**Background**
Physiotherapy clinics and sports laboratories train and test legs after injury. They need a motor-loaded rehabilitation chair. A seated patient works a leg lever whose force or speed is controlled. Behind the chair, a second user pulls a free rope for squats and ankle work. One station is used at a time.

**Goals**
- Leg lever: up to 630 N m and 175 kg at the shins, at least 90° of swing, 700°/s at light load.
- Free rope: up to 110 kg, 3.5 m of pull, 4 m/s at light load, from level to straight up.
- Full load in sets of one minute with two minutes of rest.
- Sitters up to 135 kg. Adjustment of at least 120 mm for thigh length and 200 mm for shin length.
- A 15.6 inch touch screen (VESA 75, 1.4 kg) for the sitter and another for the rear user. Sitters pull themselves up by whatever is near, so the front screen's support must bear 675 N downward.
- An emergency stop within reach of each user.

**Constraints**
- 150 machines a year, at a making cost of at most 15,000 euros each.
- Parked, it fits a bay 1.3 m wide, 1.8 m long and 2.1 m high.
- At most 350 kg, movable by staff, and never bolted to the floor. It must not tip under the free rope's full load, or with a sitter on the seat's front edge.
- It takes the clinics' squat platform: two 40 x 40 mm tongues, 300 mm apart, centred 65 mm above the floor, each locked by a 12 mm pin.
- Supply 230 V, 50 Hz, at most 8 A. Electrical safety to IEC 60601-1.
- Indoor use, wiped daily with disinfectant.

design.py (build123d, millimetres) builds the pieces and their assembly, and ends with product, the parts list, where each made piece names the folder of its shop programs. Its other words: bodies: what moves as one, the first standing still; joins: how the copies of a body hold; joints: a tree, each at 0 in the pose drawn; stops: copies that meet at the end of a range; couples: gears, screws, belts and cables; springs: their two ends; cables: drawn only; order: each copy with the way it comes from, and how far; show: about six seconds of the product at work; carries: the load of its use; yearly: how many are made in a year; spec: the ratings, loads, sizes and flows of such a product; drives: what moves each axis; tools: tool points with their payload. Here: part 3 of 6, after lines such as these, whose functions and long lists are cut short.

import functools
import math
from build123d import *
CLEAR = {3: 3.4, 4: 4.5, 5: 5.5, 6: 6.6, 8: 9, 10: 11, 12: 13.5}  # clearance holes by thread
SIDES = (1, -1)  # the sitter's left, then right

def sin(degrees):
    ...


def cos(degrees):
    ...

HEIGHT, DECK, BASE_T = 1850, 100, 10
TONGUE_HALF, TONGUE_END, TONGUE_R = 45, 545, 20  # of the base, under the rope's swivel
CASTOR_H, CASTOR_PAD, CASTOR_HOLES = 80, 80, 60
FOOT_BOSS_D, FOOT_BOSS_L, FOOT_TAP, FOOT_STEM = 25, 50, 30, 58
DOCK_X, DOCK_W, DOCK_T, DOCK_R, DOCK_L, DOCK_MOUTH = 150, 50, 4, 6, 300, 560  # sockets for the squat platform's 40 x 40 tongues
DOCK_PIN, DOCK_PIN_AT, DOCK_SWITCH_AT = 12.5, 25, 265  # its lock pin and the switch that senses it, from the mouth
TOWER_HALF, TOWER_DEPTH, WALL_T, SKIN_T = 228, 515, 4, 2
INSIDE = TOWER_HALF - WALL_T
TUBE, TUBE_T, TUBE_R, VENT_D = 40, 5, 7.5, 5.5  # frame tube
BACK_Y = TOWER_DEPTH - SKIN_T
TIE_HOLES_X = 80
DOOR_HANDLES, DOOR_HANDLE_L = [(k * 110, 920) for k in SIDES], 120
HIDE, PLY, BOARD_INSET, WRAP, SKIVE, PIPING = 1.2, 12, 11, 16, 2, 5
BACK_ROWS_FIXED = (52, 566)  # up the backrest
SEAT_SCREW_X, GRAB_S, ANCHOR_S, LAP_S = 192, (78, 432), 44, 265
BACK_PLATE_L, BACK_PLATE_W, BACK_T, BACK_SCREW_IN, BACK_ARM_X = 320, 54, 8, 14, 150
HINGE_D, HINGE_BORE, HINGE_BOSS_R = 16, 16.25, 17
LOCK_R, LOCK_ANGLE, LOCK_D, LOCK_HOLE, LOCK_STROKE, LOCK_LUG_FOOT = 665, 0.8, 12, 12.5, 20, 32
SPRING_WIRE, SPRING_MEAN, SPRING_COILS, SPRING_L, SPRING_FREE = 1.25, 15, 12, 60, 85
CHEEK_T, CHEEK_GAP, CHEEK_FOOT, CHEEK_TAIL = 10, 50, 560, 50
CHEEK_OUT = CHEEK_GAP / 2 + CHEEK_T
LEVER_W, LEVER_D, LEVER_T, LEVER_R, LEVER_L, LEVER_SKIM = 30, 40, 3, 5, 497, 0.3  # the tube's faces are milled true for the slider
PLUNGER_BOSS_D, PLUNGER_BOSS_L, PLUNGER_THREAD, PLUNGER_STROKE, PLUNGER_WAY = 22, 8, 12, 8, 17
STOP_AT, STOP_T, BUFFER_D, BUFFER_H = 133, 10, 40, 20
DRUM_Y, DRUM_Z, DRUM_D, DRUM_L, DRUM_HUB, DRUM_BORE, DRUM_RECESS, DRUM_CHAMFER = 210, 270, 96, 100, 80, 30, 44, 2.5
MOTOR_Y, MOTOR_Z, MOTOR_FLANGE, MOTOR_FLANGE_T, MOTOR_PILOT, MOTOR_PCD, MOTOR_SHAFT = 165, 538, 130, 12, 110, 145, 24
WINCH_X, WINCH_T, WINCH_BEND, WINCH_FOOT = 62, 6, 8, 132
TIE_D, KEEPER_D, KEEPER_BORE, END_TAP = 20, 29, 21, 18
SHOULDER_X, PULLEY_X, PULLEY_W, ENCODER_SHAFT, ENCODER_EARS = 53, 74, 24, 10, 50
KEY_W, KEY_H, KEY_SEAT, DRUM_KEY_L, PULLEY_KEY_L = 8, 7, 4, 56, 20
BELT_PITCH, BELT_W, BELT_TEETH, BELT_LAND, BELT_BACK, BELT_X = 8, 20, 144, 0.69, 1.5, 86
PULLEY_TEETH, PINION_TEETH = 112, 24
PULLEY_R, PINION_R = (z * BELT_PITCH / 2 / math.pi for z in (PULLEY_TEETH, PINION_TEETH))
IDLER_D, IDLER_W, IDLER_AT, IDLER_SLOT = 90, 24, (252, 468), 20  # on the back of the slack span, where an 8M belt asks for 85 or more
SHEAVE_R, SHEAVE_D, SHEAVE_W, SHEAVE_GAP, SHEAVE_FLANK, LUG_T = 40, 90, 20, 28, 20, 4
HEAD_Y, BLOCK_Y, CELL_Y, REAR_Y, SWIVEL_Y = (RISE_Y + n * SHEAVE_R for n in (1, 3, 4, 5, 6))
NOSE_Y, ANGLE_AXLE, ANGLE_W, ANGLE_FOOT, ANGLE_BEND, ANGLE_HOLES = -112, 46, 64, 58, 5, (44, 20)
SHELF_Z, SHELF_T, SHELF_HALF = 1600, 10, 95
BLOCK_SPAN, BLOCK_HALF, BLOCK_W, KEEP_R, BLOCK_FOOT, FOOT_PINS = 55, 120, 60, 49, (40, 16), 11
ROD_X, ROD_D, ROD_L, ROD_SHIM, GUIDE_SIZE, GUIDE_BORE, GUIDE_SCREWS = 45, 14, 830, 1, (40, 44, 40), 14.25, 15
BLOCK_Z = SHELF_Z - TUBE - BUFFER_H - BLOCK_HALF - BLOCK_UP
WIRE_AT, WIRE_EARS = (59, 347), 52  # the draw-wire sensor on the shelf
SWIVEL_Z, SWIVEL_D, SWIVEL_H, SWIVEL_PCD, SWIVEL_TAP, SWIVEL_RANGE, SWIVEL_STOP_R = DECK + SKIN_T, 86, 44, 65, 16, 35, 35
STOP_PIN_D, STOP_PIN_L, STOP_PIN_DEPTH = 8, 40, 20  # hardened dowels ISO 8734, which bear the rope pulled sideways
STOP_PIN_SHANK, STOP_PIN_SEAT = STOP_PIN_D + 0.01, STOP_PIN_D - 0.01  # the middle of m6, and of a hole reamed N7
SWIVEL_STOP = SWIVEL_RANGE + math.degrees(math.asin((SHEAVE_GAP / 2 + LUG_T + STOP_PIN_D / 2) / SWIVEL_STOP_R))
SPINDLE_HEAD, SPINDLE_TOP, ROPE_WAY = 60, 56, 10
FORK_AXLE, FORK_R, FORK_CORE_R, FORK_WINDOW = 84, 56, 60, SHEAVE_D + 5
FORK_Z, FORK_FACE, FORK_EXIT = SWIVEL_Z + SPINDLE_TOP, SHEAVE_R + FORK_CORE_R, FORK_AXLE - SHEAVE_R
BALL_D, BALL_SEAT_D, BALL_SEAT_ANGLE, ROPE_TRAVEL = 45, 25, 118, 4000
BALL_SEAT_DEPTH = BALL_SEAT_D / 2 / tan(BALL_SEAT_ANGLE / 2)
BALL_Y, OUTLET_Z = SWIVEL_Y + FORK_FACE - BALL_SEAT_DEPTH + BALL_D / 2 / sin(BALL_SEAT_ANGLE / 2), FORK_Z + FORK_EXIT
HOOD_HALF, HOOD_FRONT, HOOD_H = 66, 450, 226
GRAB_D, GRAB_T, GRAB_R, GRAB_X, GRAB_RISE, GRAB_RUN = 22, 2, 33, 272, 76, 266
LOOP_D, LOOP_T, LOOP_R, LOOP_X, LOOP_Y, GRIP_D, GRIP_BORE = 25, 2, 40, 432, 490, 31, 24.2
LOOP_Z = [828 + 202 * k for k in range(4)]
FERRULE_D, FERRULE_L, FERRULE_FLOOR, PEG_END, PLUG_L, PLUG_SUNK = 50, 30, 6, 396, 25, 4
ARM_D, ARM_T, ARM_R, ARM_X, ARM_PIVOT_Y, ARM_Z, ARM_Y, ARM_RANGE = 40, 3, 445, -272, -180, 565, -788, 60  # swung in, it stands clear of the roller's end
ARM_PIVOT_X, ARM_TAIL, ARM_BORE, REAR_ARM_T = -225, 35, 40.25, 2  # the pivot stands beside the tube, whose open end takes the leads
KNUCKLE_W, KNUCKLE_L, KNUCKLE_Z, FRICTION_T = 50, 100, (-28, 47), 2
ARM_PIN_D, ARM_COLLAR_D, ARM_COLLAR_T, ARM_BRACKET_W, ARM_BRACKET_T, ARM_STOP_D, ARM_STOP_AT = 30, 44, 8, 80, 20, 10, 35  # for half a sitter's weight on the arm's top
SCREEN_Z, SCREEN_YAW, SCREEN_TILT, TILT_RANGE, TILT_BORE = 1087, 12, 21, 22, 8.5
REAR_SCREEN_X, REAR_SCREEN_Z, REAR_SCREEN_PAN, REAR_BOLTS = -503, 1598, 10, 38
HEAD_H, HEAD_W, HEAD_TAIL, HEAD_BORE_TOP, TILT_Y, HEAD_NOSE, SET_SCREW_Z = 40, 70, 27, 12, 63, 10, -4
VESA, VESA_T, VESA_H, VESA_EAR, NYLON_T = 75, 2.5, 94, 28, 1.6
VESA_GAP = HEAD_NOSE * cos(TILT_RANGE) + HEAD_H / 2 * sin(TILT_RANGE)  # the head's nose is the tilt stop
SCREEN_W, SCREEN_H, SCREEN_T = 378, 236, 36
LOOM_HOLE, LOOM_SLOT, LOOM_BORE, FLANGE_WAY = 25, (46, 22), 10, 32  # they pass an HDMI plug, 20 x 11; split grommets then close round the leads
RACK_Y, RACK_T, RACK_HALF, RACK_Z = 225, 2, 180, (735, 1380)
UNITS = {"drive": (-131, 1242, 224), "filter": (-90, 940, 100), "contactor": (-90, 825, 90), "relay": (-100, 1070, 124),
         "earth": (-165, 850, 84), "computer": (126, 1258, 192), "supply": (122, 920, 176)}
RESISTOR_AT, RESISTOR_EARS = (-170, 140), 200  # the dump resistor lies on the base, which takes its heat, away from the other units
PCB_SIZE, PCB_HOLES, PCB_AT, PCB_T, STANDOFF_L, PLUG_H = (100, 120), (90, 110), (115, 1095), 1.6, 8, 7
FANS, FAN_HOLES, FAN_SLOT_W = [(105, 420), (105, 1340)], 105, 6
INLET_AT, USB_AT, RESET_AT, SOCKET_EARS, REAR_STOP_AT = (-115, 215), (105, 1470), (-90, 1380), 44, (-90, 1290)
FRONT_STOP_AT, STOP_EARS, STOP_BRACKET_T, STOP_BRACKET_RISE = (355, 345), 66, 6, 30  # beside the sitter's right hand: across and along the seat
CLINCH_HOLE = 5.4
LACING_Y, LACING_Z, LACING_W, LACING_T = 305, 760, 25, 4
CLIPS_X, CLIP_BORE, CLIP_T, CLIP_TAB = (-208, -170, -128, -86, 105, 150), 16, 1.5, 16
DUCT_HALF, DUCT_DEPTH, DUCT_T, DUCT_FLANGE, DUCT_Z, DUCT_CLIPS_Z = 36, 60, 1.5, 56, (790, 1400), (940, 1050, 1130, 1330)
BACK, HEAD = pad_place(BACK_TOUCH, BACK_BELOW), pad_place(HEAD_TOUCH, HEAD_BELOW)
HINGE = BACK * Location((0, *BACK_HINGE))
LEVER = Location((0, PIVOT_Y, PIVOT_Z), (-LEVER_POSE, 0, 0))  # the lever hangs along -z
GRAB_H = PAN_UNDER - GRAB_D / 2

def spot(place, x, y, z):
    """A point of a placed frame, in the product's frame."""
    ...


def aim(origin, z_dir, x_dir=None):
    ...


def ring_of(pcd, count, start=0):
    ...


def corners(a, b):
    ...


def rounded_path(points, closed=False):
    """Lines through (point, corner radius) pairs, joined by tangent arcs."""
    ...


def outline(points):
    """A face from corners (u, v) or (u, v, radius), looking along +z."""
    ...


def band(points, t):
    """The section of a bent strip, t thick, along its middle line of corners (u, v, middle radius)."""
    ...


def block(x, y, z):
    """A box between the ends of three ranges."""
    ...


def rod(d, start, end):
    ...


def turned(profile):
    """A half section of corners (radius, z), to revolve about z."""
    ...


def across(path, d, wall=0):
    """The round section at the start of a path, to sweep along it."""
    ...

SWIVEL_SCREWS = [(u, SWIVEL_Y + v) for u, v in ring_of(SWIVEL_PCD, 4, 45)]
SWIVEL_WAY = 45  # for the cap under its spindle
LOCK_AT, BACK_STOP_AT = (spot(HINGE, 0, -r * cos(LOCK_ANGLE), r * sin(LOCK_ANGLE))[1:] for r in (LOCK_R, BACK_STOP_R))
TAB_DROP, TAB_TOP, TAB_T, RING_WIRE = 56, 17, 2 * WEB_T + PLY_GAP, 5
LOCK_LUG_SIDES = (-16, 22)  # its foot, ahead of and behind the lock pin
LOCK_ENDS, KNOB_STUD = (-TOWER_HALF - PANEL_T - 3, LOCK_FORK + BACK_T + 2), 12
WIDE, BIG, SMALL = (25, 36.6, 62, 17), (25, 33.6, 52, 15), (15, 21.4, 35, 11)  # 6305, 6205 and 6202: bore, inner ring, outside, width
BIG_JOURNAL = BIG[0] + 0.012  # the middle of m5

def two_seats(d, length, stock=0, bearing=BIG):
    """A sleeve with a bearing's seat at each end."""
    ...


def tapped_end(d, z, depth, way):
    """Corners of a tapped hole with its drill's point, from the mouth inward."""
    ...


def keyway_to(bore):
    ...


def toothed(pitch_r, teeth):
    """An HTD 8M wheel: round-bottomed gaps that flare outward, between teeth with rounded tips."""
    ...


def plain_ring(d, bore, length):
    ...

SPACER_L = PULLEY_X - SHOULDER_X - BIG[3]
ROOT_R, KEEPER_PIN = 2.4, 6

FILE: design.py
def make_outlet_hood():
    """A tray on edge that shuts the outlet's window off from the inside of the tower. The swivel stands on its floor, and the rope comes down through its roof."""
    side, front, rear, bend, t = HOOD_HALF + SKIN_T / 2, HOOD_FRONT + SKIN_T / 2, BACK_Y - 2, 1.5 * SKIN_T, SKIN_T
    with BuildPart() as part:
        extrude(Plane.XY.offset(3 * t) * band([(-side, rear), (-side, front, bend), (side, front, bend), (side, rear)], t), amount=HOOD_H - 6 * t)
        for z, end, half in ((t / 2, TONGUE_END - TONGUE_R, TONGUE_HALF), (HOOD_H - t / 2, rear, HOOD_HALF - 2 * t)):
            extrude(Plane.YZ * band([(front, HOOD_H / 2), (front, z, bend), (end, z)], t), amount=half, both=True)
        with BuildSketch():
            with Locations((0, SWIVEL_Y)):
                RectangleRounded(2 * TONGUE_HALF, 2 * (TONGUE_END - SWIVEL_Y), TONGUE_R)
            with Locations((0, SWIVEL_Y)):
                Rectangle(2 * TONGUE_HALF, SWIVEL_D, align=(Align.CENTER, Align.MAX), mode=Mode.SUBTRACT)
        extrude(amount=t)
        for d, spots in ((CLEAR[6], SWIVEL_SCREWS), (SWIVEL_WAY, [(0, SWIVEL_Y)])):
            with Locations(*[(x, y, t) for x, y in spots]):
                Hole(d / 2, t)
        with BuildSketch(Plane.XY.offset(HOOD_H)):
            SlotCenterPoint((0, rear), (0, SWIVEL_Y), ROPE_WAY)
        extrude(amount=-t, mode=Mode.SUBTRACT)
    return part.part


SWIVEL_STOPS = [(k * SWIVEL_STOP_R * sin(SWIVEL_STOP), SWIVEL_STOP_R * cos(SWIVEL_STOP)) for k in SIDES]
PIN_HOLE_DEPTH = STOP_PIN_DEPTH + 1
PIN_HOLE = Solid.revolve(turned([(0, 0), (STOP_PIN_SEAT / 2, 0), (STOP_PIN_SEAT / 2, -PIN_HOLE_DEPTH), (0, -PIN_HOLE_DEPTH - 0.3 * STOP_PIN_D)]), 360, Axis.Z)


def make_swivel_housing():
    with BuildPart() as part:
        revolve(two_seats(SWIVEL_D, SWIVEL_H), Axis.Z)
        with Locations(*[aim((u, v, 0), (0, 0, -1)) for u, v in ring_of(SWIVEL_PCD, 4, 45)]):
            Hole(6 / 2, SWIVEL_TAP)
        with Locations(*[(u, v, SWIVEL_H) for u, v in SWIVEL_STOPS]):
            add(PIN_HOLE, mode=Mode.SUBTRACT)
    return part.part


def make_swivel_spacer():
    return plain_ring(32, BIG[0] + 0.2, SWIVEL_H - 2 * BIG[3])


SPINDLE_TAIL = SPACER_L - 1


def spindle_outline(stock=0):
    seat, head, neck, lead = BIG_JOURNAL / 2 + stock, SPINDLE_HEAD / 2, SWIVEL_H + 2, 0.5 + stock
    return turned([(seat - lead, -SPINDLE_TAIL), (seat, lead - SPINDLE_TAIL), (seat, SWIVEL_H), (16, SWIVEL_H), (16, neck), (head - 0.5, neck),
                   (head, neck + 0.5), (head, SPINDLE_TOP), (0, SPINDLE_TOP)] + tapped_end(8, -SPINDLE_TAIL, END_TAP, 1)[::-1])


def make_swivel_spindle():
    """An end cap under it clamps both inner rings, and takes the rope's lift."""
    with BuildPart() as part:
        revolve(spindle_outline(), Axis.Z)
    return part.part


FORK_WHEEL, FORK_PINS, FORK_CORE_T = (SHEAVE_R, FORK_AXLE), [(0, 14), (70, 11)], SHEAVE_GAP - 0.4
FORK_SLOT_FROM, FORK_SLOT_DEPTH = 27, 50


def fork_shape(r):
    """Round over the sheave, and square down to the spindle."""
    with BuildSketch() as sketch:
        add(outline([(SHEAVE_R - r, 0), (SHEAVE_R + r, 0, 12), (SHEAVE_R + r, FORK_AXLE), (SHEAVE_R - r, FORK_AXLE)]))
        with Locations(FORK_WHEEL):
            Circle(r)
        with Locations(*FORK_PINS):
            Circle(KEEPER_PIN / 2, mode=Mode.SUBTRACT)
    return sketch.sketch


def make_fork_plate():
    with BuildPart() as part:
        with BuildSketch():
            add(fork_shape(FORK_R))
            with Locations(FORK_WHEEL):
                Circle(10.4 / 2, mode=Mode.SUBTRACT)
        extrude(amount=LUG_T)
    return part.part


def make_fork_core():
    """Fills the fork, so that no finger gets in and no rope gets out. The rope comes down the swivel's axis, passes under the sheave,
    and swings in the slot from 15 degrees below level to straight up; the ball parks in the cone."""
    top = FORK_AXLE + FORK_CORE_R
    with BuildPart() as part:
        with BuildSketch():
            add(fork_shape(FORK_CORE_R))
            with Locations(FORK_WHEEL):
                Circle(FORK_WINDOW / 2, mode=Mode.SUBTRACT)
        extrude(amount=FORK_CORE_T / 2, both=True)
        with BuildSketch(Plane.YZ.offset(FORK_FACE)):
            SlotCenterPoint((top, 0), (FORK_SLOT_FROM, 0), ROPE_WAY)
        extrude(amount=-FORK_SLOT_DEPTH, mode=Mode.SUBTRACT)
        with Locations(aim((FORK_FACE, FORK_EXIT, 0), (-1, 0, 0))):
            Cone(BALL_SEAT_D / 2, 0, BALL_SEAT_DEPTH, align=(Align.CENTER, Align.CENTER, Align.MIN), mode=Mode.SUBTRACT)
        add(rod(ROPE_WAY, (0, FORK_AXLE, 0), (0, top, 0)), mode=Mode.SUBTRACT)
    return part.part


UNIT_SCREWS = [(x, z + k * pitch / 2) for x, z, pitch in UNITS.values() for k in SIDES]
PCB_SCREWS = [(PCB_AT[0] + u, PCB_AT[1] + v) for u, v in corners(*PCB_HOLES)]
DUCT_SCREWS = [(u, sum(DUCT_Z) / 2 + v) for u, v in corners(2 * DUCT_FLANGE - 16, DUCT_Z[1] - DUCT_Z[0] - 120)]
RACK_SCREWS = [(k * TIE_HOLES_X, z) for z in RACK_Z for k in SIDES]
STANDOFF_D = 4.2


def make_electrics_plate():
    """Stands upright, as in the tower, with its front face on y = 0."""
    with BuildPart() as part:
        with BuildSketch(Plane.XZ):
            with Locations((0, sum(RACK_Z) / 2)):
                RectangleRounded(2 * RACK_HALF, RACK_Z[1] - RACK_Z[0] + TUBE, 6)
            for d, spots in ((CLEAR[6], RACK_SCREWS), (CLINCH_HOLE, UNIT_SCREWS + DUCT_SCREWS), (STANDOFF_D, PCB_SCREWS)):
                with Locations(*spots):
                    Circle(d / 2, mode=Mode.SUBTRACT)
        extrude(amount=-RACK_T)
    return part.part


def make_rope_duct():
    """Shuts the rising rope in where it passes the electrics; leads cross in clips on its back. Its flanges lie on y = 0."""
    foot, side, back, bend = DUCT_T / 2, DUCT_HALF + DUCT_T / 2, DUCT_DEPTH - DUCT_T / 2, 1.5 * DUCT_T
    half = [(DUCT_FLANGE, foot), (side, foot, bend), (side, back, bend)]
    with BuildPart() as part:
        extrude(Plane.XY.offset(DUCT_Z[0]) * band(half + [(-x, *rest) for x, *rest in half[::-1]], DUCT_T), amount=DUCT_Z[1] - DUCT_Z[0])
        for d, spots in ((CLEAR[4], [(x, DUCT_T, z) for x, z in DUCT_SCREWS]), (CLINCH_HOLE, [(0, DUCT_DEPTH, z + CLIP_TAB) for z in DUCT_CLIPS_Z])):
            with Locations(*[aim(at, (0, 1, 0)) for at in spots]):
                Hole(d / 2, DUCT_T)
    return part.part


def make_control_board():
    with BuildPart() as part:
        with BuildSketch():
            Rectangle(*PCB_SIZE)
            with Locations(*corners(*PCB_HOLES)):
                Circle(3.2 / 2, mode=Mode.SUBTRACT)
        extrude(amount=PCB_T)
    return part.part


# ================================================================ Handles and screen arms

GRAB_MIDDLE, GRAB_IN = sum(GRAB_S) / 2, 150
GRAB_PATH = [(GRAB_IN, GRAB_S[0] - GRAB_MIDDLE, 0), (GRAB_X, GRAB_S[0] - GRAB_MIDDLE, 0), (GRAB_X, -GRAB_RUN / 2, GRAB_RISE - GRAB_H),
             (GRAB_X, GRAB_RUN / 2, GRAB_RISE - GRAB_H), (GRAB_X, GRAB_S[1] - GRAB_MIDDLE, 0), (GRAB_IN, GRAB_S[1] - GRAB_MIDDLE, 0)]
LOOP_FROM = TOWER_HALF + FERRULE_FLOOR
LOOP_PATH = [(0, 0, 0), (LOOP_X - LOOP_FROM, 0, 0), (LOOP_X - LOOP_FROM, 0, LOOP_Z[-1] - LOOP_Z[0]), (0, 0, LOOP_Z[-1] - LOOP_Z[0])]
ARM_PATH = [(0, ARM_TAIL, 0), (0, ARM_Y - ARM_PIVOT_Y, 0), (0, ARM_Y - ARM_PIVOT_Y, SCREEN_Z + HEAD_BORE_TOP - ARM_Z)]


def bent(points, r):
    return rounded_path([(p, r if 0 < k < len(points) - 1 else 0) for k, p in enumerate(points)])


def make_seat_handle():
    path = bent(GRAB_PATH, GRAB_R)
    with BuildPart() as part:
        sweep(across(path, GRAB_D, GRAB_T), path)
        with Locations(*[(SEAT_SCREW_X, s - GRAB_MIDDLE, 0) for s in GRAB_S]):
            Hole(CLEAR[8] / 2, GRAB_D)
    return part.part


HANDLE_PLUG_D, HANDLE_PLUG_L = GRAB_D - 2 * GRAB_T - 0.3, 56


def make_handle_plug():
    """Shuts the tube's end, and keeps its screw from crushing it."""
    r = HANDLE_PLUG_D / 2
    with BuildPart() as part:
        revolve(turned([(0, 0), (r, 0), (r, HANDLE_PLUG_L - 1), (r - 1, HANDLE_PLUG_L), (0, HANDLE_PLUG_L)]), Axis.Z)
        with Locations(aim((0, 0, SEAT_SCREW_X - GRAB_IN), (1, 0, 0))):
            Hole(CLEAR[8] / 2)
    return part.part


def make_side_loop():
    path = bent(LOOP_PATH, LOOP_R)
    with BuildPart() as part:
        sweep(across(path, LOOP_D, LOOP_T), path)
    return part.part


def make_loop_plug():
    r = LOOP_D / 2 - LOOP_T - 0.05
    with BuildPart() as part:
        revolve(turned([(5, 0), (r, 0), (r, PLUG_L - 1), (r - 1, PLUG_L), (5, PLUG_L)]), Axis.Z)
    return part.part


def make_ferrule():
    bore, socket, r, neck = CLEAR[10] / 2, LOOP_D / 2 + 0.15, FERRULE_D / 2, 15
    with BuildPart() as part:
        revolve(turned([(bore, 0), (r, 0), (r, 3), (r - 1, 4), (neck, 4), (neck, FERRULE_L - 0.5), (neck - 0.5, FERRULE_L), (socket + 0.5, FERRULE_L),
                        (socket, FERRULE_L - 0.5), (socket, FERRULE_FLOOR), (bore, FERRULE_FLOOR)]), Axis.Z)
    return part.part


PEG_L, PEG_HEAD, PEG_TAP = PEG_END - LOOP_FROM, 6, 24
GRIP_FROM = FERRULE_L - FERRULE_FLOOR


def make_peg():
    r = LOOP_D / 2
    with BuildPart() as part:
        revolve(turned([(r - 1, 0), (r, 1), (r, PEG_L - 2), (r - 2, PEG_L), (0, PEG_L)] + tapped_end(10, 0, PEG_TAP, 1)[::-1]), Axis.Z)
    return part.part


ARM_CLIP_AT, ARM_SLOT_AT = 14, 27  # degrees down the bow: the leads' clip on its inner side


def arm_bow(angle, inward=0, x=0):
    """A point of the bow, so many degrees down from where it stands upright."""
    return x, ARM_PATH[1][1] + ARM_R - (ARM_R - inward) * cos(angle), ARM_R - (ARM_R - inward) * sin(angle)


ARM_SLOT = aim(arm_bow(ARM_SLOT_AT, 0, -ARM_D / 2), (-1, 0, 0), (0, sin(ARM_SLOT_AT), -cos(ARM_SLOT_AT)))
ARM_CLIP = aim(arm_bow(ARM_CLIP_AT, ARM_D / 2), (0, cos(ARM_CLIP_AT), sin(ARM_CLIP_AT)), (1, 0, 0))

ARM_TOOLING = [(0, 0, 0), (0, ARM_PATH[2][1], ARM_PATH[2][2] - 25)]  # holes by which it is screwed down while the slot is milled; in knuckle and head


def make_screen_arm():
    path = bent(ARM_PATH, ARM_R)
    with BuildPart() as part:
        sweep(across(path, ARM_D, ARM_T), path)
        with BuildSketch(ARM_SLOT):
            SlotOverall(*LOOM_SLOT)
        extrude(amount=ARM_D / 2, both=True, mode=Mode.SUBTRACT)
        with Locations(ARM_CLIP * Location((0, 0, 1))):
            Hole(4 / 2, ARM_T + 2)
        with Locations(*[aim(at, (1, 0, 0)) for at in ARM_TOOLING]):
            Hole(CLEAR[5] / 2)
    return part.part


KNUCKLE_END = KNUCKLE_W / 2 - KNUCKLE_L


def make_arm_knuckle():
    """About its pivot; the arm is welded through its cross bore."""
    with BuildPart() as part:
        add(block((KNUCKLE_END, KNUCKLE_W / 2), (-KNUCKLE_W / 2, KNUCKLE_W / 2), KNUCKLE_Z))
        Hole(ARM_PIN_D / 2)
        with Locations(aim((ARM_X - ARM_PIVOT_X, 0, 0), (0, 1, 0))):
            Hole(ARM_BORE / 2)
    return part.part


STOP_OFF = (KNUCKLE_W + ARM_STOP_D) / 2
ARM_STOPS = [(-ARM_STOP_AT, -STOP_OFF), tuple(Vector(-ARM_STOP_AT, STOP_OFF).rotate(Axis.Z, -ARM_RANGE))[:2]]  # each meets one side of the knuckle


def make_arm_bracket():
    """Welded to the right cheek; two pins in it end the arm's swing."""
    root, half = -CHEEK_OUT - ARM_PIVOT_X, ARM_BRACKET_W / 2
    with BuildPart() as part:
        with BuildSketch():
            add(outline([(root, -half), (root, half), (-52, 66, 45), (-52, -46, 14)]))
            Circle(ARM_PIN_D / 2 + 0.1, mode=Mode.SUBTRACT)
            with Locations(*ARM_STOPS):
                Circle(ARM_STOP_D / 2, mode=Mode.SUBTRACT)
        extrude(amount=ARM_BRACKET_T)
    return part.part


ARM_COLLAR = (ARM_BRACKET_T, ARM_BRACKET_T + ARM_COLLAR_T)
ARM_PIN_L, ARM_PIN_THREAD, ARM_PIN_RELIEF = ARM_COLLAR[1] + KNUCKLE_Z[1] - KNUCKLE_Z[0] + 2 * FRICTION_T - 1, 24, (9.4, 4)


def make_arm_pin():
    """Welded to the bracket at its end and round its collar."""
    r, collar, end = ARM_PIN_D / 2 - 0.04, ARM_COLLAR_D / 2, ARM_PIN_L + ARM_PIN_THREAD
    neck, start = ARM_PIN_RELIEF[0] / 2, ARM_PIN_L + ARM_PIN_RELIEF[1]
    with BuildPart() as part:
        revolve(turned([(0, 0), (r - 1, 0), (r, 1), (r, ARM_COLLAR[0]), (collar, ARM_COLLAR[0]), (collar, ARM_COLLAR[1]), (r, ARM_COLLAR[1]), (r, ARM_PIN_L - 1), (r - 1, ARM_PIN_L),
                        (neck, ARM_PIN_L), (neck, start), (6, start), (6, end - 1.2), (4.8, end), (0, end)]), Axis.Z)
    return part.part


def make_friction_washer():
    return plain_ring(ARM_COLLAR_D, ARM_PIN_D + 0.4, FRICTION_T)


def make_screen_head():
    nose, half = TILT_Y + HEAD_NOSE, HEAD_W / 2
    with BuildPart() as part:
        side = [(HEAD_TAIL, -HEAD_TAIL + 2, 6), (HEAD_TAIL, 8, 12), (half, 34, 12), (half, nose)]
        extrude(outline(side + [(-x, *rest) for x, *rest in side[::-1]]), amount=HEAD_H / 2, both=True)
        add(rod(ARM_D + 0.2, (0, 0, -HEAD_H / 2), (0, 0, HEAD_BORE_TOP)), mode=Mode.SUBTRACT)
        add(rod(TILT_BORE, (-half, TILT_Y, 0), (half, TILT_Y, 0)), mode=Mode.SUBTRACT)
        add(rod(6, (-HEAD_TAIL, 0, SET_SCREW_Z), (0, 0, SET_SCREW_Z)), mode=Mode.SUBTRACT)  # set screw
    return part.part


EAR_X = HEAD_W / 2 + NYLON_T


def make_screen_bracket():
    """About its tilt axis; the screen's face lies toward +y and has VESA 75 holes."""
    ear, plate, r = EAR_X + VESA_T / 2, VESA_GAP + VESA_T / 2, 1.5 * VESA_T
    flat = ear - r
    with BuildPart() as part:
        extrude(band([(-ear, 0), (-ear, plate, r), (ear, plate, r), (ear, 0)], VESA_T), amount=VESA_EAR / 2, both=True)
        with BuildSketch(Plane.YZ.offset(ear), Plane.YZ.offset(-ear)):
            Circle(VESA_EAR / 2)
        extrude(amount=VESA_T / 2, both=True)
        with BuildSketch(Plane.XZ.offset(-plate)):
            RectangleRounded(VESA_H, VESA_H, 4)
            with GridLocations(2 * (flat - VESA_T) + 20, 0, 2, 1):  # reliefs beside the ears
                RectangleRounded(20, VESA_EAR + 2 * VESA_T, 1, mode=Mode.SUBTRACT)
            Rectangle(2 * flat, VESA_EAR)
            with Locations(*corners(VESA, VESA)):
                Circle(CLEAR[4] / 2, mode=Mode.SUBTRACT)
        extrude(amount=VESA_T / 2, both=True)
        add(rod(8.4, (-2 * ear, 0, 0), (2 * ear, 0, 0)), mode=Mode.SUBTRACT)
    return part.part


REAR_FLANGE_T, REAR_LEAD_OUT = 10, 90
REAR_ARM_L = -REAR_SCREEN_X + HEAD_BORE_TOP - TOWER_HALF - REAR_FLANGE_T
REAR_SLOT = aim((ARM_D / 2, 0, REAR_ARM_L - REAR_LEAD_OUT), (1, 0, 0), (0, 0, 1))


def make_rear_arm():
    with BuildPart() as part:
        with BuildSketch():
            Circle(ARM_D / 2)
            Circle(ARM_D / 2 - REAR_ARM_T, mode=Mode.SUBTRACT)
        extrude(amount=REAR_ARM_L)
        with BuildSketch(REAR_SLOT):
            SlotOverall(*LOOM_SLOT)
        extrude(amount=-ARM_D / 2, mode=Mode.SUBTRACT)
    return part.part


def make_rear_flange():
    with BuildPart() as part:
        with BuildSketch():
            RectangleRounded(2 * REAR_BOLTS + 28, 52, 10)
            Circle(FLANGE_WAY / 2, mode=Mode.SUBTRACT)
            with GridLocations(2 * REAR_BOLTS, 0, 2, 1):
                Circle(8 / 2, mode=Mode.SUBTRACT)
        extrude(amount=REAR_FLANGE_T)
    return part.part


# ================================================================ Standard parts and bought units

CAP_HEADS = {3: (5.5, 2.5), 4: (7, 3), 5: (8.5, 4), 6: (10, 5), 8: (13, 6), 10: (16, 8), 12: (18, 10)}  # head, key
BUTTON_HEADS = {4: (7.6, 2.2, 2.5), 5: (9.5, 2.75, 3), 6: (10.5, 3.3, 4), 8: (14, 4.4, 5)}  # head, height, key
NUTS = {5: (8, 4.7, 0), 6: (10, 5.2, 1.8), 8: (13, 6.8, 2.4), 10: (16, 8.4, 3), 12: (18, 10.8, 0)}  # across flats, height, nylon collar


def hexagon(flats, z=0):
    return Plane.XY.offset(z) * outline(ring_of(flats / cos(30), 6))


def screw(d, length, head, key):
    """Head: corners from the shank out and up to its top."""
    top = head[-1][1]
    with BuildPart() as part:
        revolve(turned([(0, -length), (d / 2 - 0.5, -length), (d / 2, 0.5 - length), *head, (0, top)]), Axis.Z)
        extrude(hexagon(key, top), amount=-0.45 * d, mode=Mode.SUBTRACT)
    return part.part


@functools.cache
def make_cap_screw(d, length):
    head, key = CAP_HEADS[d]
    return screw(d, length, [(d / 2, 0), (head / 2, 0), (head / 2, 0.9 * d), (0.45 * head, d)], key)


@functools.cache
def make_button_screw(d, length):
    head, high, key = BUTTON_HEADS[d]
    return screw(d, length, [(d / 2, 0), (head / 2, 0), (head / 2, 0.15 * high), (0.42 * head, 0.6 * high), (0.62 * key, high)], key)


@functools.cache
def make_sunk_screw(d, length):
    return screw(d, length, [(d / 2, -0.62 * d), (1.12 * d, 0)], BUTTON_HEADS[d][2])


@functools.cache
def make_set_screw(d, length):
    return screw(d, length, [(d / 2, 0)], d / 2)


@functools.cache
def make_nut(d, thin=False):
    flats, high, collar = (NUTS[d][0], d / 2, 0) if thin else NUTS[d]
    with BuildPart() as part:
        extrude(hexagon(flats), amount=high)
        if collar:
            add(rod(0.93 * flats, (0, 0, high), (0, 0, high + collar)))
        Hole(d / 2)
    return part.part


@functools.cache
def make_pin(d, length):
    return rod(d, (0, 0, 0), (0, 0, length))


@functools.cache
def make_washer(d, bore, t):
    return plain_ring(d, bore, t)


def make_inner_ring(bearing):
    return make_washer(bearing[1], bearing[0], bearing[3])


def make_outer_ring(bearing):
    return make_washer(bearing[2], bearing[1] + 0.4, bearing[3])


@functools.cache
def make_circlip(groove, t):
    with BuildPart() as part:
        add(plain_ring(groove + 8, groove, t))
        add(block((-groove, 0), (-2, 2), (0, t)), mode=Mode.SUBTRACT)
    return part.part


@functools.cache
def make_key(length):
    with BuildPart() as part:
        with BuildSketch(Plane.YZ):
            SlotOverall(length, KEY_W, rotation=90)
        extrude(amount=KEY_H)
    return part.part


@functools.cache
def make_t_nut():
    with BuildPart() as part:
        revolve(turned([(4, -11), (5, -11), (5, 0), (10, 0), (10, 1.5), (4, 1.5)]), Axis.Z)
    return part.part


CASTOR_WHEEL, CASTOR_TRAIL = 60, 24


@functools.cache
def make_castor_fork():
    axle = CASTOR_WHEEL / 2 - CASTOR_H
    with BuildPart() as part:
        with BuildSketch():
            RectangleRounded(CASTOR_PAD, CASTOR_PAD, 8)
            with Locations(*corners(CASTOR_HOLES, CASTOR_HOLES)):
                Circle(CLEAR[8] / 2, mode=Mode.SUBTRACT)
        extrude(amount=-4)
        add(rod(56, (0, 0, -4), (0, 0, -17)))
        leg = outline([(-20, -16), (20, -16), (12, -36, 10), (6 - CASTOR_TRAIL, axle - 11, 8), (-12 - CASTOR_TRAIL, axle - 6, 8)])
        for k in SIDES:
            extrude(Plane.YZ.offset(k * 18) * leg, amount=1.5, both=True)
        add(rod(10, (-23, -CASTOR_TRAIL, axle), (23, -CASTOR_TRAIL, axle)))
        extrude(Plane.YZ * band([(15, -16), (15, -30, 4), (72, -44)], 3), amount=15, both=True)  # brake pedal
    return part.part


@functools.cache
def make_castor_wheel():
    r = CASTOR_WHEEL / 2
    with BuildPart() as part:
        revolve(turned([(5.05, -15), (r, -15, 4), (r, 15, 4), (5.05, 15)]), Axis.Z)
    return part.part


@functools.cache
def make_buffer(thread_to):
    """With an M8 stud below its foot, or an M8 insert above it."""
    with BuildPart() as part:
        revolve(turned([(0, thread_to), (4, thread_to), (4, 0), (BUFFER_D / 2, 0), (BUFFER_D / 2, BUFFER_H, 1), (0, BUFFER_H)]), Axis.Z)
    return part.part


FOOT_PAD, FOOT_HEX = 14, 22


@functools.cache
def make_levelling_foot():
    with BuildPart() as part:
        revolve(turned([(0, 0), (25, 0), (25, 6), (12, FOOT_PAD), (6, FOOT_PAD), (6, FOOT_STEM), (0, FOOT_STEM)]), Axis.Z)
        extrude(hexagon(14, FOOT_PAD), amount=FOOT_HEX - FOOT_PAD)
    return part.part


@functools.cache
def make_clinch_nut():
    with BuildPart() as part:
        revolve(turned([(2, -0.9), (CLINCH_HOLE / 2, -0.9), (CLINCH_HOLE / 2, 0), (3.95, 0), (3.95, 2), (2, 2)]), Axis.Z)
    return part.part


TERMINAL_T, TERMINAL_END = 0.8, (18, 0, 2.2)


@functools.cache
def make_ring_terminal():
    with BuildPart() as part:
        add([plain_ring(10, 5.3, TERMINAL_T), block((4, 10), (-2, 2), (0, TERMINAL_T)), rod(4.2, (8, *TERMINAL_END[1:]), TERMINAL_END)])
    return part.part


@functools.cache
def make_p_clip():
    """Its tab lies on z = 0; the leads run along y."""
    r = CLIP_BORE / 2 + CLIP_T
    with BuildPart() as part:
        add([rod(2 * r, (0, -6, r), (0, 6, r)), block((0, CLIP_TAB + 6), (-6, 6), (0, CLIP_T))])
        add([rod(CLIP_BORE, (0, -6, r), (0, 6, r)), rod(CLEAR[4], (CLIP_TAB, 0, 0), (CLIP_TAB, 0, CLIP_T))], mode=Mode.SUBTRACT)
    return part.part


MOTOR_L, MOTOR_SOCKETS = 230, {"brake": -120, "power": -165, "encoder": -210}
MOTOR_SOCKET_TOP, MOTOR_NOSE, MOTOR_SHOULDER = 90, 45, 5
ROTOR_D, ROTOR_Z = 56, (-140, -24)


def make_motor_case():
    """Flange face on z = 0, sockets toward +x."""
    with BuildPart() as part:
        with BuildSketch():
            RectangleRounded(MOTOR_FLANGE, MOTOR_FLANGE, 6)
            with Locations(*ring_of(MOTOR_PCD, 4, 45)):
                Circle(CLEAR[8] / 2, mode=Mode.SUBTRACT)
        extrude(amount=-MOTOR_FLANGE_T)
        extrude(outline(ring_of((MOTOR_FLANGE - 4) / cos(22.5), 8, 22.5)), amount=-(MOTOR_L - 40))
        add([rod(110, (0, 0, 40 - MOTOR_L), (0, 0, -MOTOR_L)), rod(MOTOR_PILOT, (0, 0, 0), (0, 0, 3))])
        add([rod(26 if name == "power" else 20, (40, 0, z), (MOTOR_SOCKET_TOP, 0, z)) for name, z in MOTOR_SOCKETS.items()])
        add([rod(30.1, (0, 0, -150), (0, 0, 3)), rod(ROTOR_D + 1, (0, 0, ROTOR_Z[0] - 1), (0, 0, ROTOR_Z[1] + 1))], mode=Mode.SUBTRACT)
    return part.part


def make_motor_shaft():
    with BuildPart() as part:
        revolve(turned([(0, -150), (15, -150), (15, MOTOR_SHOULDER), (MOTOR_SHAFT / 2, MOTOR_SHOULDER), (MOTOR_SHAFT / 2, MOTOR_NOSE)] + tapped_end(8, MOTOR_NOSE, 18, -1)), Axis.Z)
        add([make_key(32).moved(Location((MOTOR_SHAFT / 2 - KEY_SEAT, 0, 25))), rod(ROTOR_D, *[(0, 0, z) for z in ROTOR_Z])])
    return part.part


PINION_L = MOTOR_NOSE - MOTOR_SHOULDER + 1


def make_pinion():
    face = BELT_X - WINCH_X - MOTOR_SHOULDER - 12
    with BuildPart() as part:
        extrude(Plane.XY.offset(face) * toothed(PINION_R, PINION_TEETH), amount=24)
        add([rod(40, (0, 0, 0), (0, 0, PINION_L))] + [rod(66, (0, 0, z), (0, 0, z + 1.5)) for z in (face - 1.5, face + 24)])
        Hole(MOTOR_SHAFT / 2 + 0.01)
        add(block((0, keyway_to(MOTOR_SHAFT)), (-KEY_W / 2, KEY_W / 2), (0, PINION_L)), mode=Mode.SUBTRACT)
    return part.part


def belt_face(grown):
    """What the belt's pitch line encloses, grown outward; the idler presses on its back."""
    wheels = [((DRUM_Y, DRUM_Z), PULLEY_R + grown), (IDLER_AT, -(IDLER_D / 2 + BELT_BACK - grown)), ((MOTOR_Y, MOTOR_Z), PINION_R + grown)]
    spans, edges = [], []
    for (a, ra), (b, rb) in zip(wheels, wheels[1:] + wheels[:1]):
        heading = math.degrees(math.atan2(b[1] - a[1], b[0] - a[0]) + math.asin((ra - rb) / math.dist(a, b)))
        out = Vector(sin(heading), -cos(heading))
        spans.append((Vector(a) + out * ra, Vector(b) + out * rb))
    for (start, end), (following, _) in zip(spans, spans[1:] + spans[:1]):
        edges += [Edge.make_line(start, end), Edge.make_tangent_arc(end, (end - start).normalized(), following)]
    return Face(Wire(edges))


def make_belt():
    """Its back only; the teeth lie in the wheels' gaps."""
    with BuildPart() as part:
        extrude(belt_face(BELT_BACK), amount=BELT_W / 2, both=True)
        extrude(belt_face(-BELT_LAND), amount=BELT_W, both=True, mode=Mode.SUBTRACT)
    return part.part


ENCODER_SOCKET, HUB_SCREW_Z = (40, 0, 17), 25.5


def make_encoder_case():
    """Stands on the winch plate, over the bearing housing."""
    with BuildPart() as part:
        add([rod(58, (0, 0, 5), (0, 0, 27)), block((-6, 6), (-ENCODER_EARS - 6, ENCODER_EARS + 6), (5, 8)), rod(12, (0, 0, ENCODER_SOCKET[2]), ENCODER_SOCKET)])
        add([rod(12, (0, k * ENCODER_EARS, 0), (0, k * ENCODER_EARS, 5)) for k in SIDES])
        add([rod(20.1, (0, 0, 5), (0, 0, 28))] + [rod(CLEAR[4], (0, k * ENCODER_EARS, 0), (0, k * ENCODER_EARS, 8)) for k in SIDES], mode=Mode.SUBTRACT)
    return part.part


def make_encoder_hub():
    with BuildPart() as part:
        add(plain_ring(20, ENCODER_SHAFT, 30))
        add(rod(4, (0, 0, HUB_SCREW_Z), (10, 0, HUB_SCREW_Z)), mode=Mode.SUBTRACT)
    return part.part


CELL_H, CELL_THREAD = 76, 16


def make_load_cell():
    with BuildPart() as part:
        add(block((-25, 25), (-10, 10), (0, CELL_H)))
        add([block((-25, 12), (-10, 10), (20, 24)), block((-12, 25), (-10, 10), (CELL_H - 24, CELL_H - 20))], mode=Mode.SUBTRACT)
        add([rod(12, (0, 0, 0), (0, 0, CELL_THREAD)), rod(12, (0, 0, CELL_H), (0, 0, CELL_H - CELL_THREAD))], mode=Mode.SUBTRACT)
        add(rod(10, (25, 0, CELL_H / 2), (37, 0, CELL_H / 2)))
    return part.part


EYE_SHANK, EYE_H, THIN_NUT = 20.5, 205, 6


def make_turnbuckle():
    """Half wound in, so that it takes up 40 either way; its stud is locked in the load cell."""
    with BuildPart() as part:
        extrude(hexagon(24, 40), amount=125)
        add(block((-20, 20), (-7.5, 7.5), (58, 147)), mode=Mode.SUBTRACT)
        add([rod(12, (0, 0, -EYE_SHANK), (0, 0, 82)), rod(12, (0, 0, 123), (0, 0, EYE_H - 14)), Solid.make_torus(16, 5, Plane.XZ.shift_origin((0, 0, EYE_H)))])
        for z in (40 - THIN_NUT, 165):  # lock nuts
            extrude(hexagon(18, z), amount=THIN_NUT)
    return part.part


DOCK_SWITCH_L = 55


def make_platform_switch():
    """Its sensing face on z = 0."""
    with BuildPart() as part:
        revolve(turned([(0, 0), (6, 0), (6, DOCK_SWITCH_L - 10), (5, DOCK_SWITCH_L - 10), (5, DOCK_SWITCH_L), (0, DOCK_SWITCH_L)]), Axis.Z)
    return part.part


WIRE_SENSOR_H = 52


def make_wire_sensor():
    """Its wire leaves downward at the origin."""
    with BuildPart() as part:
        add([block((-19, 19), (-15, 15), (0, WIRE_SENSOR_H - 8)), block((-WIRE_EARS / 2 - 6, WIRE_EARS / 2 + 6), (-6, 6), (0, EAR_T)), rod(10, (0, 0, 0), (0, 0, WIRE_SENSOR_H))])
        with Locations((0, 0, EAR_T)), GridLocations(WIRE_EARS, 0, 2, 1):
            Hole(CLEAR[4] / 2, EAR_T)
    return part.part


WIRE_TAB_L, WIRE_TAB_T = BLOCK_Y - GUIDE_SCREWS - WIRE_AT[1], 1


def make_wire_tab():
    with BuildPart() as part:
        with BuildSketch():
            SlotCenterPoint((-WIRE_TAB_L / 2, 0), (0, 0), 10)
            Circle(CLEAR[4] / 2, mode=Mode.SUBTRACT)
            with Locations((-WIRE_TAB_L, 0)):
                Circle(1.5, mode=Mode.SUBTRACT)
        extrude(amount=WIRE_TAB_T)
    return part.part


@functools.cache
def make_door_handle():
    path = bent([(0, -DOOR_HANDLE_L / 2, 0), (0, -DOOR_HANDLE_L / 2, 36), (0, DOOR_HANDLE_L / 2, 36), (0, DOOR_HANDLE_L / 2, 0)], 15)
    with BuildPart() as part:
        sweep(across(path, 10), path)
        add([rod(5, (0, k * DOOR_HANDLE_L / 2, 0), (0, k * DOOR_HANDLE_L / 2, 12)) for k in SIDES], mode=Mode.SUBTRACT)
    return part.part


PLUNGER_NECK = 10


def make_plunger_body():
    with BuildPart() as part:
        add([rod(16, (0, 0, -PLUNGER_THREAD), (0, 0, 0)), rod(15, (0, 0, 0), (0, 0, PLUNGER_NECK + 8))])
        extrude(hexagon(19), amount=5)
        add([rod(8.1, (0, 0, -20), (0, 0, 20)), rod(11.2, (0, 0, -4), (0, 0, PLUNGER_STROKE - 1))], mode=Mode.SUBTRACT)
    return part.part


def make_plunger_knob():
    tip, knob = -PLUNGER_THREAD - PLUNGER_STROKE, PLUNGER_NECK
    with BuildPart() as part:
        revolve(turned([(0, tip), (3.5, tip), (4, tip + 0.5), (4, -4), (5.5, -4), (5.5, -1), (4, -1), (4, knob + 8), (7.8, knob + 8), (7.8, knob), (13, knob, 2),
                        (16, knob + 14, 10), (16, knob + 28, 4), (10, knob + 28), (9, knob + 27), (0, knob + 27)]), Axis.Z)
    return part.part


@functools.cache
def make_ball_lock_pin(d, grip):
    r, tip = d / 2, -grip - d / 2
    with BuildPart() as part:
        revolve(turned([(0, tip), (r - 1, tip), (r, tip + 1), (r, 0), (r + 3, 0), (r + 3, 12), (r + 7, 16, 2), (r + 7, 24, 3), (0, 24)]), Axis.Z)
    return part.part


COLLAR_D, COLLAR_W = 28, 12


@functools.cache
def make_hinge_collar():
    with BuildPart() as part:
        add(plain_ring(COLLAR_D, HINGE_D, COLLAR_W))
        add(rod(6, (0, 0, COLLAR_W / 2), (COLLAR_D, 0, COLLAR_W / 2)), mode=Mode.SUBTRACT)
    return part.part


def make_lock_knob():
    with BuildPart() as part:
        revolve(turned([(0, -KNOB_STUD), (3, -KNOB_STUD), (3, 0), (7, 0), (7, 14, 6), (16, 18, 3), (16, 27, 6), (0, 27)]), Axis.Z)
    return part.part


def make_lock_spring():
    path = Wire([Edge.make_helix((SPRING_L - SPRING_WIRE) / SPRING_COILS, SPRING_L - SPRING_WIRE, SPRING_MEAN / 2, (0, 0, SPRING_WIRE / 2))])
    with BuildPart() as part:
        sweep(across(path, SPRING_WIRE), path, is_frenet=True)
    return part.part


@functools.cache
def make_tube_plug(w, d, wall, r, deep):
    """Its ribs are drawn as the tube squeezes them."""
    with BuildPart() as part:
        with BuildSketch():
            RectangleRounded(w, d, r)
        extrude(amount=-3)
        with BuildSketch():
            RectangleRounded(w - 2 * wall, d - 2 * wall, r - wall + 1)
        extrude(amount=deep)
    return part.part


@functools.cache
def make_grommet(hole, length=5):
    """Slit along one side, so that it goes round the leads after their plugs have passed. Its flange lies on z = 0; its neck is a little larger than the hole."""
    bore, neck, flange = LOOM_BORE / 2, hole / 2 + 0.3, hole / 2 + 2.5
    with BuildPart() as part:
        revolve(turned([(bore, -length), (neck, -length), (neck, 0), (flange, 0), (flange, 2, 1), (bore, 2, 1)]), Axis.Z, 359)
    return part.part


@functools.cache
def make_slot_grommet():
    """Slit likewise; the leads run through it at a slant."""
    length, width = LOOM_SLOT
    with BuildPart() as part:
        for grown, depth in ((0.6, -8), (4, 2)):
            with BuildSketch():
                SlotOverall(length + grown, width + grown)
            extrude(amount=depth)
        with BuildSketch():
            SlotOverall(length - 6, LOOM_BORE + 2)
            Rectangle(0.2, width, align=(Align.CENTER, Align.MIN))
        extrude(amount=10, both=True, mode=Mode.SUBTRACT)
    return part.part


def make_lever_bumper():
    with BuildPart() as part:
        with BuildSketch():
            with Locations((0, -17)):
                RectangleRounded(24, 46, 4)
        extrude(amount=10)
        fillet(part.faces().sort_by(Axis.Z)[-1].edges(), 3)
        add(rod(14.6, (0, 0, -LEVER_T - 3), (0, 0, 0)))
    return part.part


@functools.cache
def make_bent_grip():
    run = LOOP_PATH[1][0]
    path = bent([(GRIP_FROM, 0, 0), (run, 0, 0), (run, 0, LOOP_R + 4)], LOOP_R)
    with BuildPart() as part:
        sweep(across(path, GRIP_D, (GRIP_D - GRIP_BORE) / 2), path)
    return part.part


def wire_ring(points, d):
    """A closed wire through corners (x, z, radius)."""
    path = rounded_path([((x, 0, z), r) for x, z, r in points], closed=True)
    with BuildPart() as part:
        for edge in path.edges():
            sweep(across(edge, d), edge)
    return part.part


@functools.cache
def make_d_ring():
    return wire_ring([(-31, 0, 5), (31, 0, 5), (31, -42, 28), (-31, -42, 28)], RING_WIRE)


def make_buckle():
    with BuildPart() as part:
        with BuildSketch():
            RectangleRounded(52, 40, 6)
            with GridLocations(0, 14, 1, 2):
                SlotOverall(42, 6, mode=Mode.SUBTRACT)
        extrude(amount=9)
    return part.part


@functools.cache
def make_cam_buckle(width):
    """Its strap comes from +y and is sewn round the bar whose back lies on z = 0."""
    with BuildPart() as part:
        with BuildSketch():
            with Locations((0, -14)):
                RectangleRounded(width + 8, 48, 4)
            with Locations((0, -3), (0, -27)):
                Rectangle(width + 1, 5, mode=Mode.SUBTRACT)
        extrude(amount=11)
        add(block((-width / 2 - 0.5, width / 2 + 0.5), (-38, 10), (3, 11)), mode=Mode.SUBTRACT)
        extrude(Plane.YZ * outline([(-6, 11), (-34, 11, 2), (-34, 5, 2), (-24, 4, 3), (-20, 9), (-6, 9)]), amount=width / 2 + 0.5, both=True)  # the cam and its thumb plate
    return part.part


HOOK_DROP = BALL_D / 2 + 58


def make_rope_end():
    """Ball stop with its swivel snap hook."""
    with BuildPart() as part:
        Sphere(BALL_D / 2)
        add(rod(12, (0, 0, 0), (0, 0, -BALL_D / 2 - 10)))
        add(wire_ring([(-11, -BALL_D / 2 - 8, 8), (11, -BALL_D / 2 - 8, 8), (11, -HOOK_DROP, 10), (-11, -HOOK_DROP, 10)], 6).rotate(Axis.Z, 90))
    return part.part


def make_stirrup_handle():
    with BuildPart() as part:
        add(wire_ring([(0, 8, 12), (66, -80, 12), (66, -128, 12), (-66, -128, 12), (-66, -80, 12)], 8))
        add(rod(30, (-52, 0, -128), (52, 0, -128)))
    return part.part


SCREEN_SOCKETS, SCREEN_SOCKET_Y, SCREEN_SOCKET_Z = (112, 86, -90), 14, -62  # video, touch, power


@functools.cache
def make_screen():
    """Its VESA face on y = 0, the glass toward +y."""
    with BuildPart() as part:
        for y, w, h, r in ((0, 290, 160, 30), (9, 354, 208, 16), (22, SCREEN_W, SCREEN_H, 5)):
            with BuildSketch(Plane.XZ.offset(-y)):
                RectangleRounded(w, h, r)
        loft()
        with BuildSketch(Plane.XZ.offset(-22)):
            RectangleRounded(SCREEN_W, SCREEN_H, 5)
        extrude(amount=22 - SCREEN_T)
        add([block((-172, 172), (SCREEN_T - 1.5, SCREEN_T), (-92, 102)), block((-135, 135), (0, 18), (101, 106)), block((156, 164), (0, 18), (-68, -65)),
             block((-180, -38), (0, 21), (-SCREEN_H, -52)), block((38, 142), (0, 21), (-SCREEN_H, -52))], mode=Mode.SUBTRACT)
        add([block((x - 8, x + 8), (8, 21), (SCREEN_SOCKET_Z, -52)) for x in SCREEN_SOCKETS])
        add([rod(4, (x, 0, z), (x, 9, z)) for x, z in corners(VESA, VESA)], mode=Mode.SUBTRACT)
    return part.part


EAR_T = 2
UNIT_SIZES = {"drive": (96, 200, 170), "resistor": (56, 176, 30), "filter": (50, 80, 40), "contactor": (45, 70, 75), "relay": (22.5, 100, 100), "earth": (20, 64, 12),
              "computer": (104, 176, 56), "supply": (97, 156, 38)}
UNIT_SOCKETS = {"drive": {"mains": (5, -80), "resistor": (34, -80), "motor": (20, -55), "encoder": (34, -35), "torque off": (-32, -80), "control": (-32, 60)},
                "resistor": {"lead": (12, 72), "thermal": (-12, 72)}, "filter": {"in": (12, -26), "out": (-10, -26), "supply": (-10, 26)},
                "contactor": {"in": (-11, 24), "out": (11, -8), "coil": (-11, -8), "mirror": (11, 24)},
                "relay": {name: (0, 16 * n - 40) for n, name in enumerate(("front stop", "mirror", "board", "rear stop", "reset", "torque off"))},
                "earth": {"inlet": (0, -22), "door": (0, 0), "head": (0, 22)},
                "computer": {"power": (-38, -76), "board": (-14, -76), "usb": (-38, 76), **{f"front {n}": (36 - 20 * n, -50) for n in range(3)},
                             **{f"rear {n}": (36 - 20 * n, 70) for n in range(3)}},
                "supply": {"mains": (25, -40), "board": (-30, 64), "computer": (0, 64)}}
SOCKET_H = 10


def make_unit(name):
    """A boxed electrical unit: two ears, its sockets in front, and fins or vents down its face."""
    (w, h, d), pitch = UNIT_SIZES[name], RESISTOR_EARS if name == "resistor" else UNITS[name][2]
    with BuildPart() as part:
        add([block((-w / 2, w / 2), (-h / 2, h / 2), (0, d)), block((-w / 4, w / 4), (-pitch / 2 - 6, pitch / 2 + 6), (0, EAR_T))])
        if h > 100:
            add([block((x - 1.5, x + 1.5), (-28, 44), (d - 5, d)) for x in range(-20, 21, 8)], mode=Mode.SUBTRACT)
        add([block((u - 8, u + 8), (v - 7, v + 7), (d, d + SOCKET_H)) for u, v in UNIT_SOCKETS[name].values()])
        with Locations(*[(0, k * pitch / 2, EAR_T) for k in SIDES]):
            Hole(CLEAR[4] / 2, EAR_T)
    return part.part


FAN_T = 25


@functools.cache
def make_fan():
    with BuildPart() as part:
        with BuildSketch():
            RectangleRounded(120, 120, 6)
            Circle(57, mode=Mode.SUBTRACT)
            Circle(22)
            with PolarLocations(39, 4, 45):
                Rectangle(40, 4)
            with Locations(*corners(FAN_HOLES, FAN_HOLES)):
                Circle(4 / 2, mode=Mode.SUBTRACT)
        extrude(amount=FAN_T)
        with BuildSketch(Plane.XY.offset(8)):
            with PolarLocations(37, 7):
                Ellipse(18, 7, rotation=25)
        extrude(amount=9)
    return part.part


def panel_socket(size, depth, mouth):
    """Flange on z = 0 outside the cover, body through it."""
    (w, h), ears = size, SOCKET_EARS
    with BuildPart() as part:
        add([block((-ears / 2 - 6, ears / 2 + 6), (-h / 2 - 3, h / 2 + 3), (0, EAR_T)), block((-w / 2, w / 2), (-h / 2, h / 2), (-depth, 4))])
        add(mouth, mode=Mode.SUBTRACT)
        with Locations(*[(k * ears / 2, 0, EAR_T) for k in SIDES]):
            Hole(CLEAR[4] / 2, EAR_T)
    return part.part


INLET_DEPTH, USB_DEPTH, RESET_DEPTH = 34, 22, 26


def make_inlet():
    return panel_socket((27, 47), INLET_DEPTH, [block((-12, 12), (-21, -4), (-12, 4)), block((-10, 10), (6, 19), (2.5, 4))])  # IEC 60320 C14


def make_usb_panel():
    return panel_socket((19, 19), USB_DEPTH, [block((-6.3, 6.3), (y - 2.6, y + 2.6), (-6, 4)) for y in (-4.5, 4.5)])  # USB type A


def make_reset_button():
    return panel_socket((22, 22), RESET_DEPTH, [plain_ring(18, 16, 3).moved(Location((0, 0, 1)))])


STOP_GLAND_L = 14


@functools.cache
def make_stop_button():
    with BuildPart() as part:
        add([block((-24, 24), (-25, 25), (0, 34)), rod(14, (0, 0, 0), (0, 0, -STOP_GLAND_L)), rod(14, (20, 0, 18), (32, 0, 18)), block((-10, 10), (-STOP_EARS / 2 - 6, STOP_EARS / 2 + 6), (0, EAR_T))])
        revolve(turned([(0, 34), (11, 34), (11, 42), (20, 42), (20, 52, 6), (0, 52)]), Axis.Z)
        with Locations(*[(0, k * STOP_EARS / 2, EAR_T) for k in SIDES]):
            Hole(CLEAR[4] / 2, EAR_T)
    return part.part


# ================================================================ Places

X, Y, Z = (1, 0, 0), (0, 1, 0), (0, 0, 1)
NX, NY, NZ = (-1, 0, 0), (0, -1, 0), (0, 0, -1)
FLIP = Location((0, 0, 0), (180, 0, 0))
HALF_TURN = Location((0, 0, 0), (0, 0, 180))


def upright(x, y=0, z=0):
    """For flat pieces drawn in the product's y and z."""
    return aim((x, y, z), X, Y)


def up(z):
    return Location((0, 0, z))


PIVOT = LEVER * aim((0, 0, 0), X, Y)
DRUM = aim((0, DRUM_Y, DRUM_Z), X, Z)
MOTOR = aim((WINCH_X, MOTOR_Y, MOTOR_Z), X, Z)
ENCODER = aim((-WINCH_X - WINCH_T, DRUM_Y, DRUM_Z), NX, Z)
SHEAVE_AT = {"nose sheave": (NOSE_Y, DECK + ANGLE_AXLE), "foot sheave": (HEAD_Y, DECK + ANGLE_AXLE),
             "head sheave": (HEAD_Y, SHELF_Z + SHELF_T + ANGLE_AXLE), "rear sheave": (REAR_Y, SHELF_Z + SHELF_T + ANGLE_AXLE),
             "upper sheave": (BLOCK_Y, BLOCK_Z + BLOCK_SPAN), "lower sheave": (BLOCK_Y, BLOCK_Z - BLOCK_SPAN), "outlet sheave": (SWIVEL_Y + SHEAVE_R, FORK_Z + FORK_AXLE)}
WHEELS = [upright(0, y, z) for y, z in SHEAVE_AT.values()] + [upright(BELT_X, *IDLER_AT)]  # the last is the idler
ANGLES = [Location((0, y, z - ANGLE_AXLE)) for y, z in list(SHEAVE_AT.values())[:4]]
SWIVEL = Location((0, SWIVEL_Y, SWIVEL_Z))
ROPE_END, STIRRUP = aim((0, BALL_Y, OUTLET_Z), NY, X), Location((0, BALL_Y + HOOK_DROP - 10, OUTLET_Z - 4))

BACK_PLATES = [BACK * aim((0, s, HIDE), NZ, NX) for s in BACK_ROWS_FIXED]
LOCK = upright(0, *LOCK_AT)
COLLARS = [aim(spot(HINGE, k * x, 0, 0), (k, 0, 0), Y) for x in (BACK_ARM_X + BACK_T / 2 + 0.3, INSIDE - COLLAR_W) for k in SIDES]
FOOT_TUBE_Z = SHELF_Z - TUBE - ROD_L - ROD_SHIM
ROD_ENDS = [aim((0, BLOCK_Y, SHELF_Z - TUBE), NZ, X), aim((0, BLOCK_Y, FOOT_TUBE_Z), Z, X)]  # the two faces between which the block runs
CROSS_TUBES = [Location((0, HEAD_Y, SHELF_Z - TUBE / 2)), *[end * FLIP * up(TUBE / 2) for end in ROD_ENDS], Location((0, CHEEK_TAIL + TUBE / 2, CHEEK_FOOT + TUBE / 2)),
               *[aim((0, RACK_Y - TUBE / 2, z), Y, X) for z in RACK_Z],
               Location((0, LOCK_AT[0] + sum(LOCK_LUG_SIDES) / 2, LOCK_AT[1] - LOCK_LUG_FOOT - TUBE / 2)) * FLIP]
LACING = aim((0, LACING_Y, LACING_Z), Y, X)
CLIPS = [LACING * Location((x, 0, LACING_T)) for x in CLIPS_X] + [aim((0, RACK_Y + RACK_T + DUCT_DEPTH, z), Y, Z) for z in DUCT_CLIPS_Z]
DOCKS = [Location((k * DOCK_X, DOCK_MOUTH, DECK - BASE_T - DOCK_W / 2)) for k in SIDES]
DOCK_PINS = [place * Location((0, -DOCK_PIN_AT, DOCK_W / 2)) for place in DOCKS]
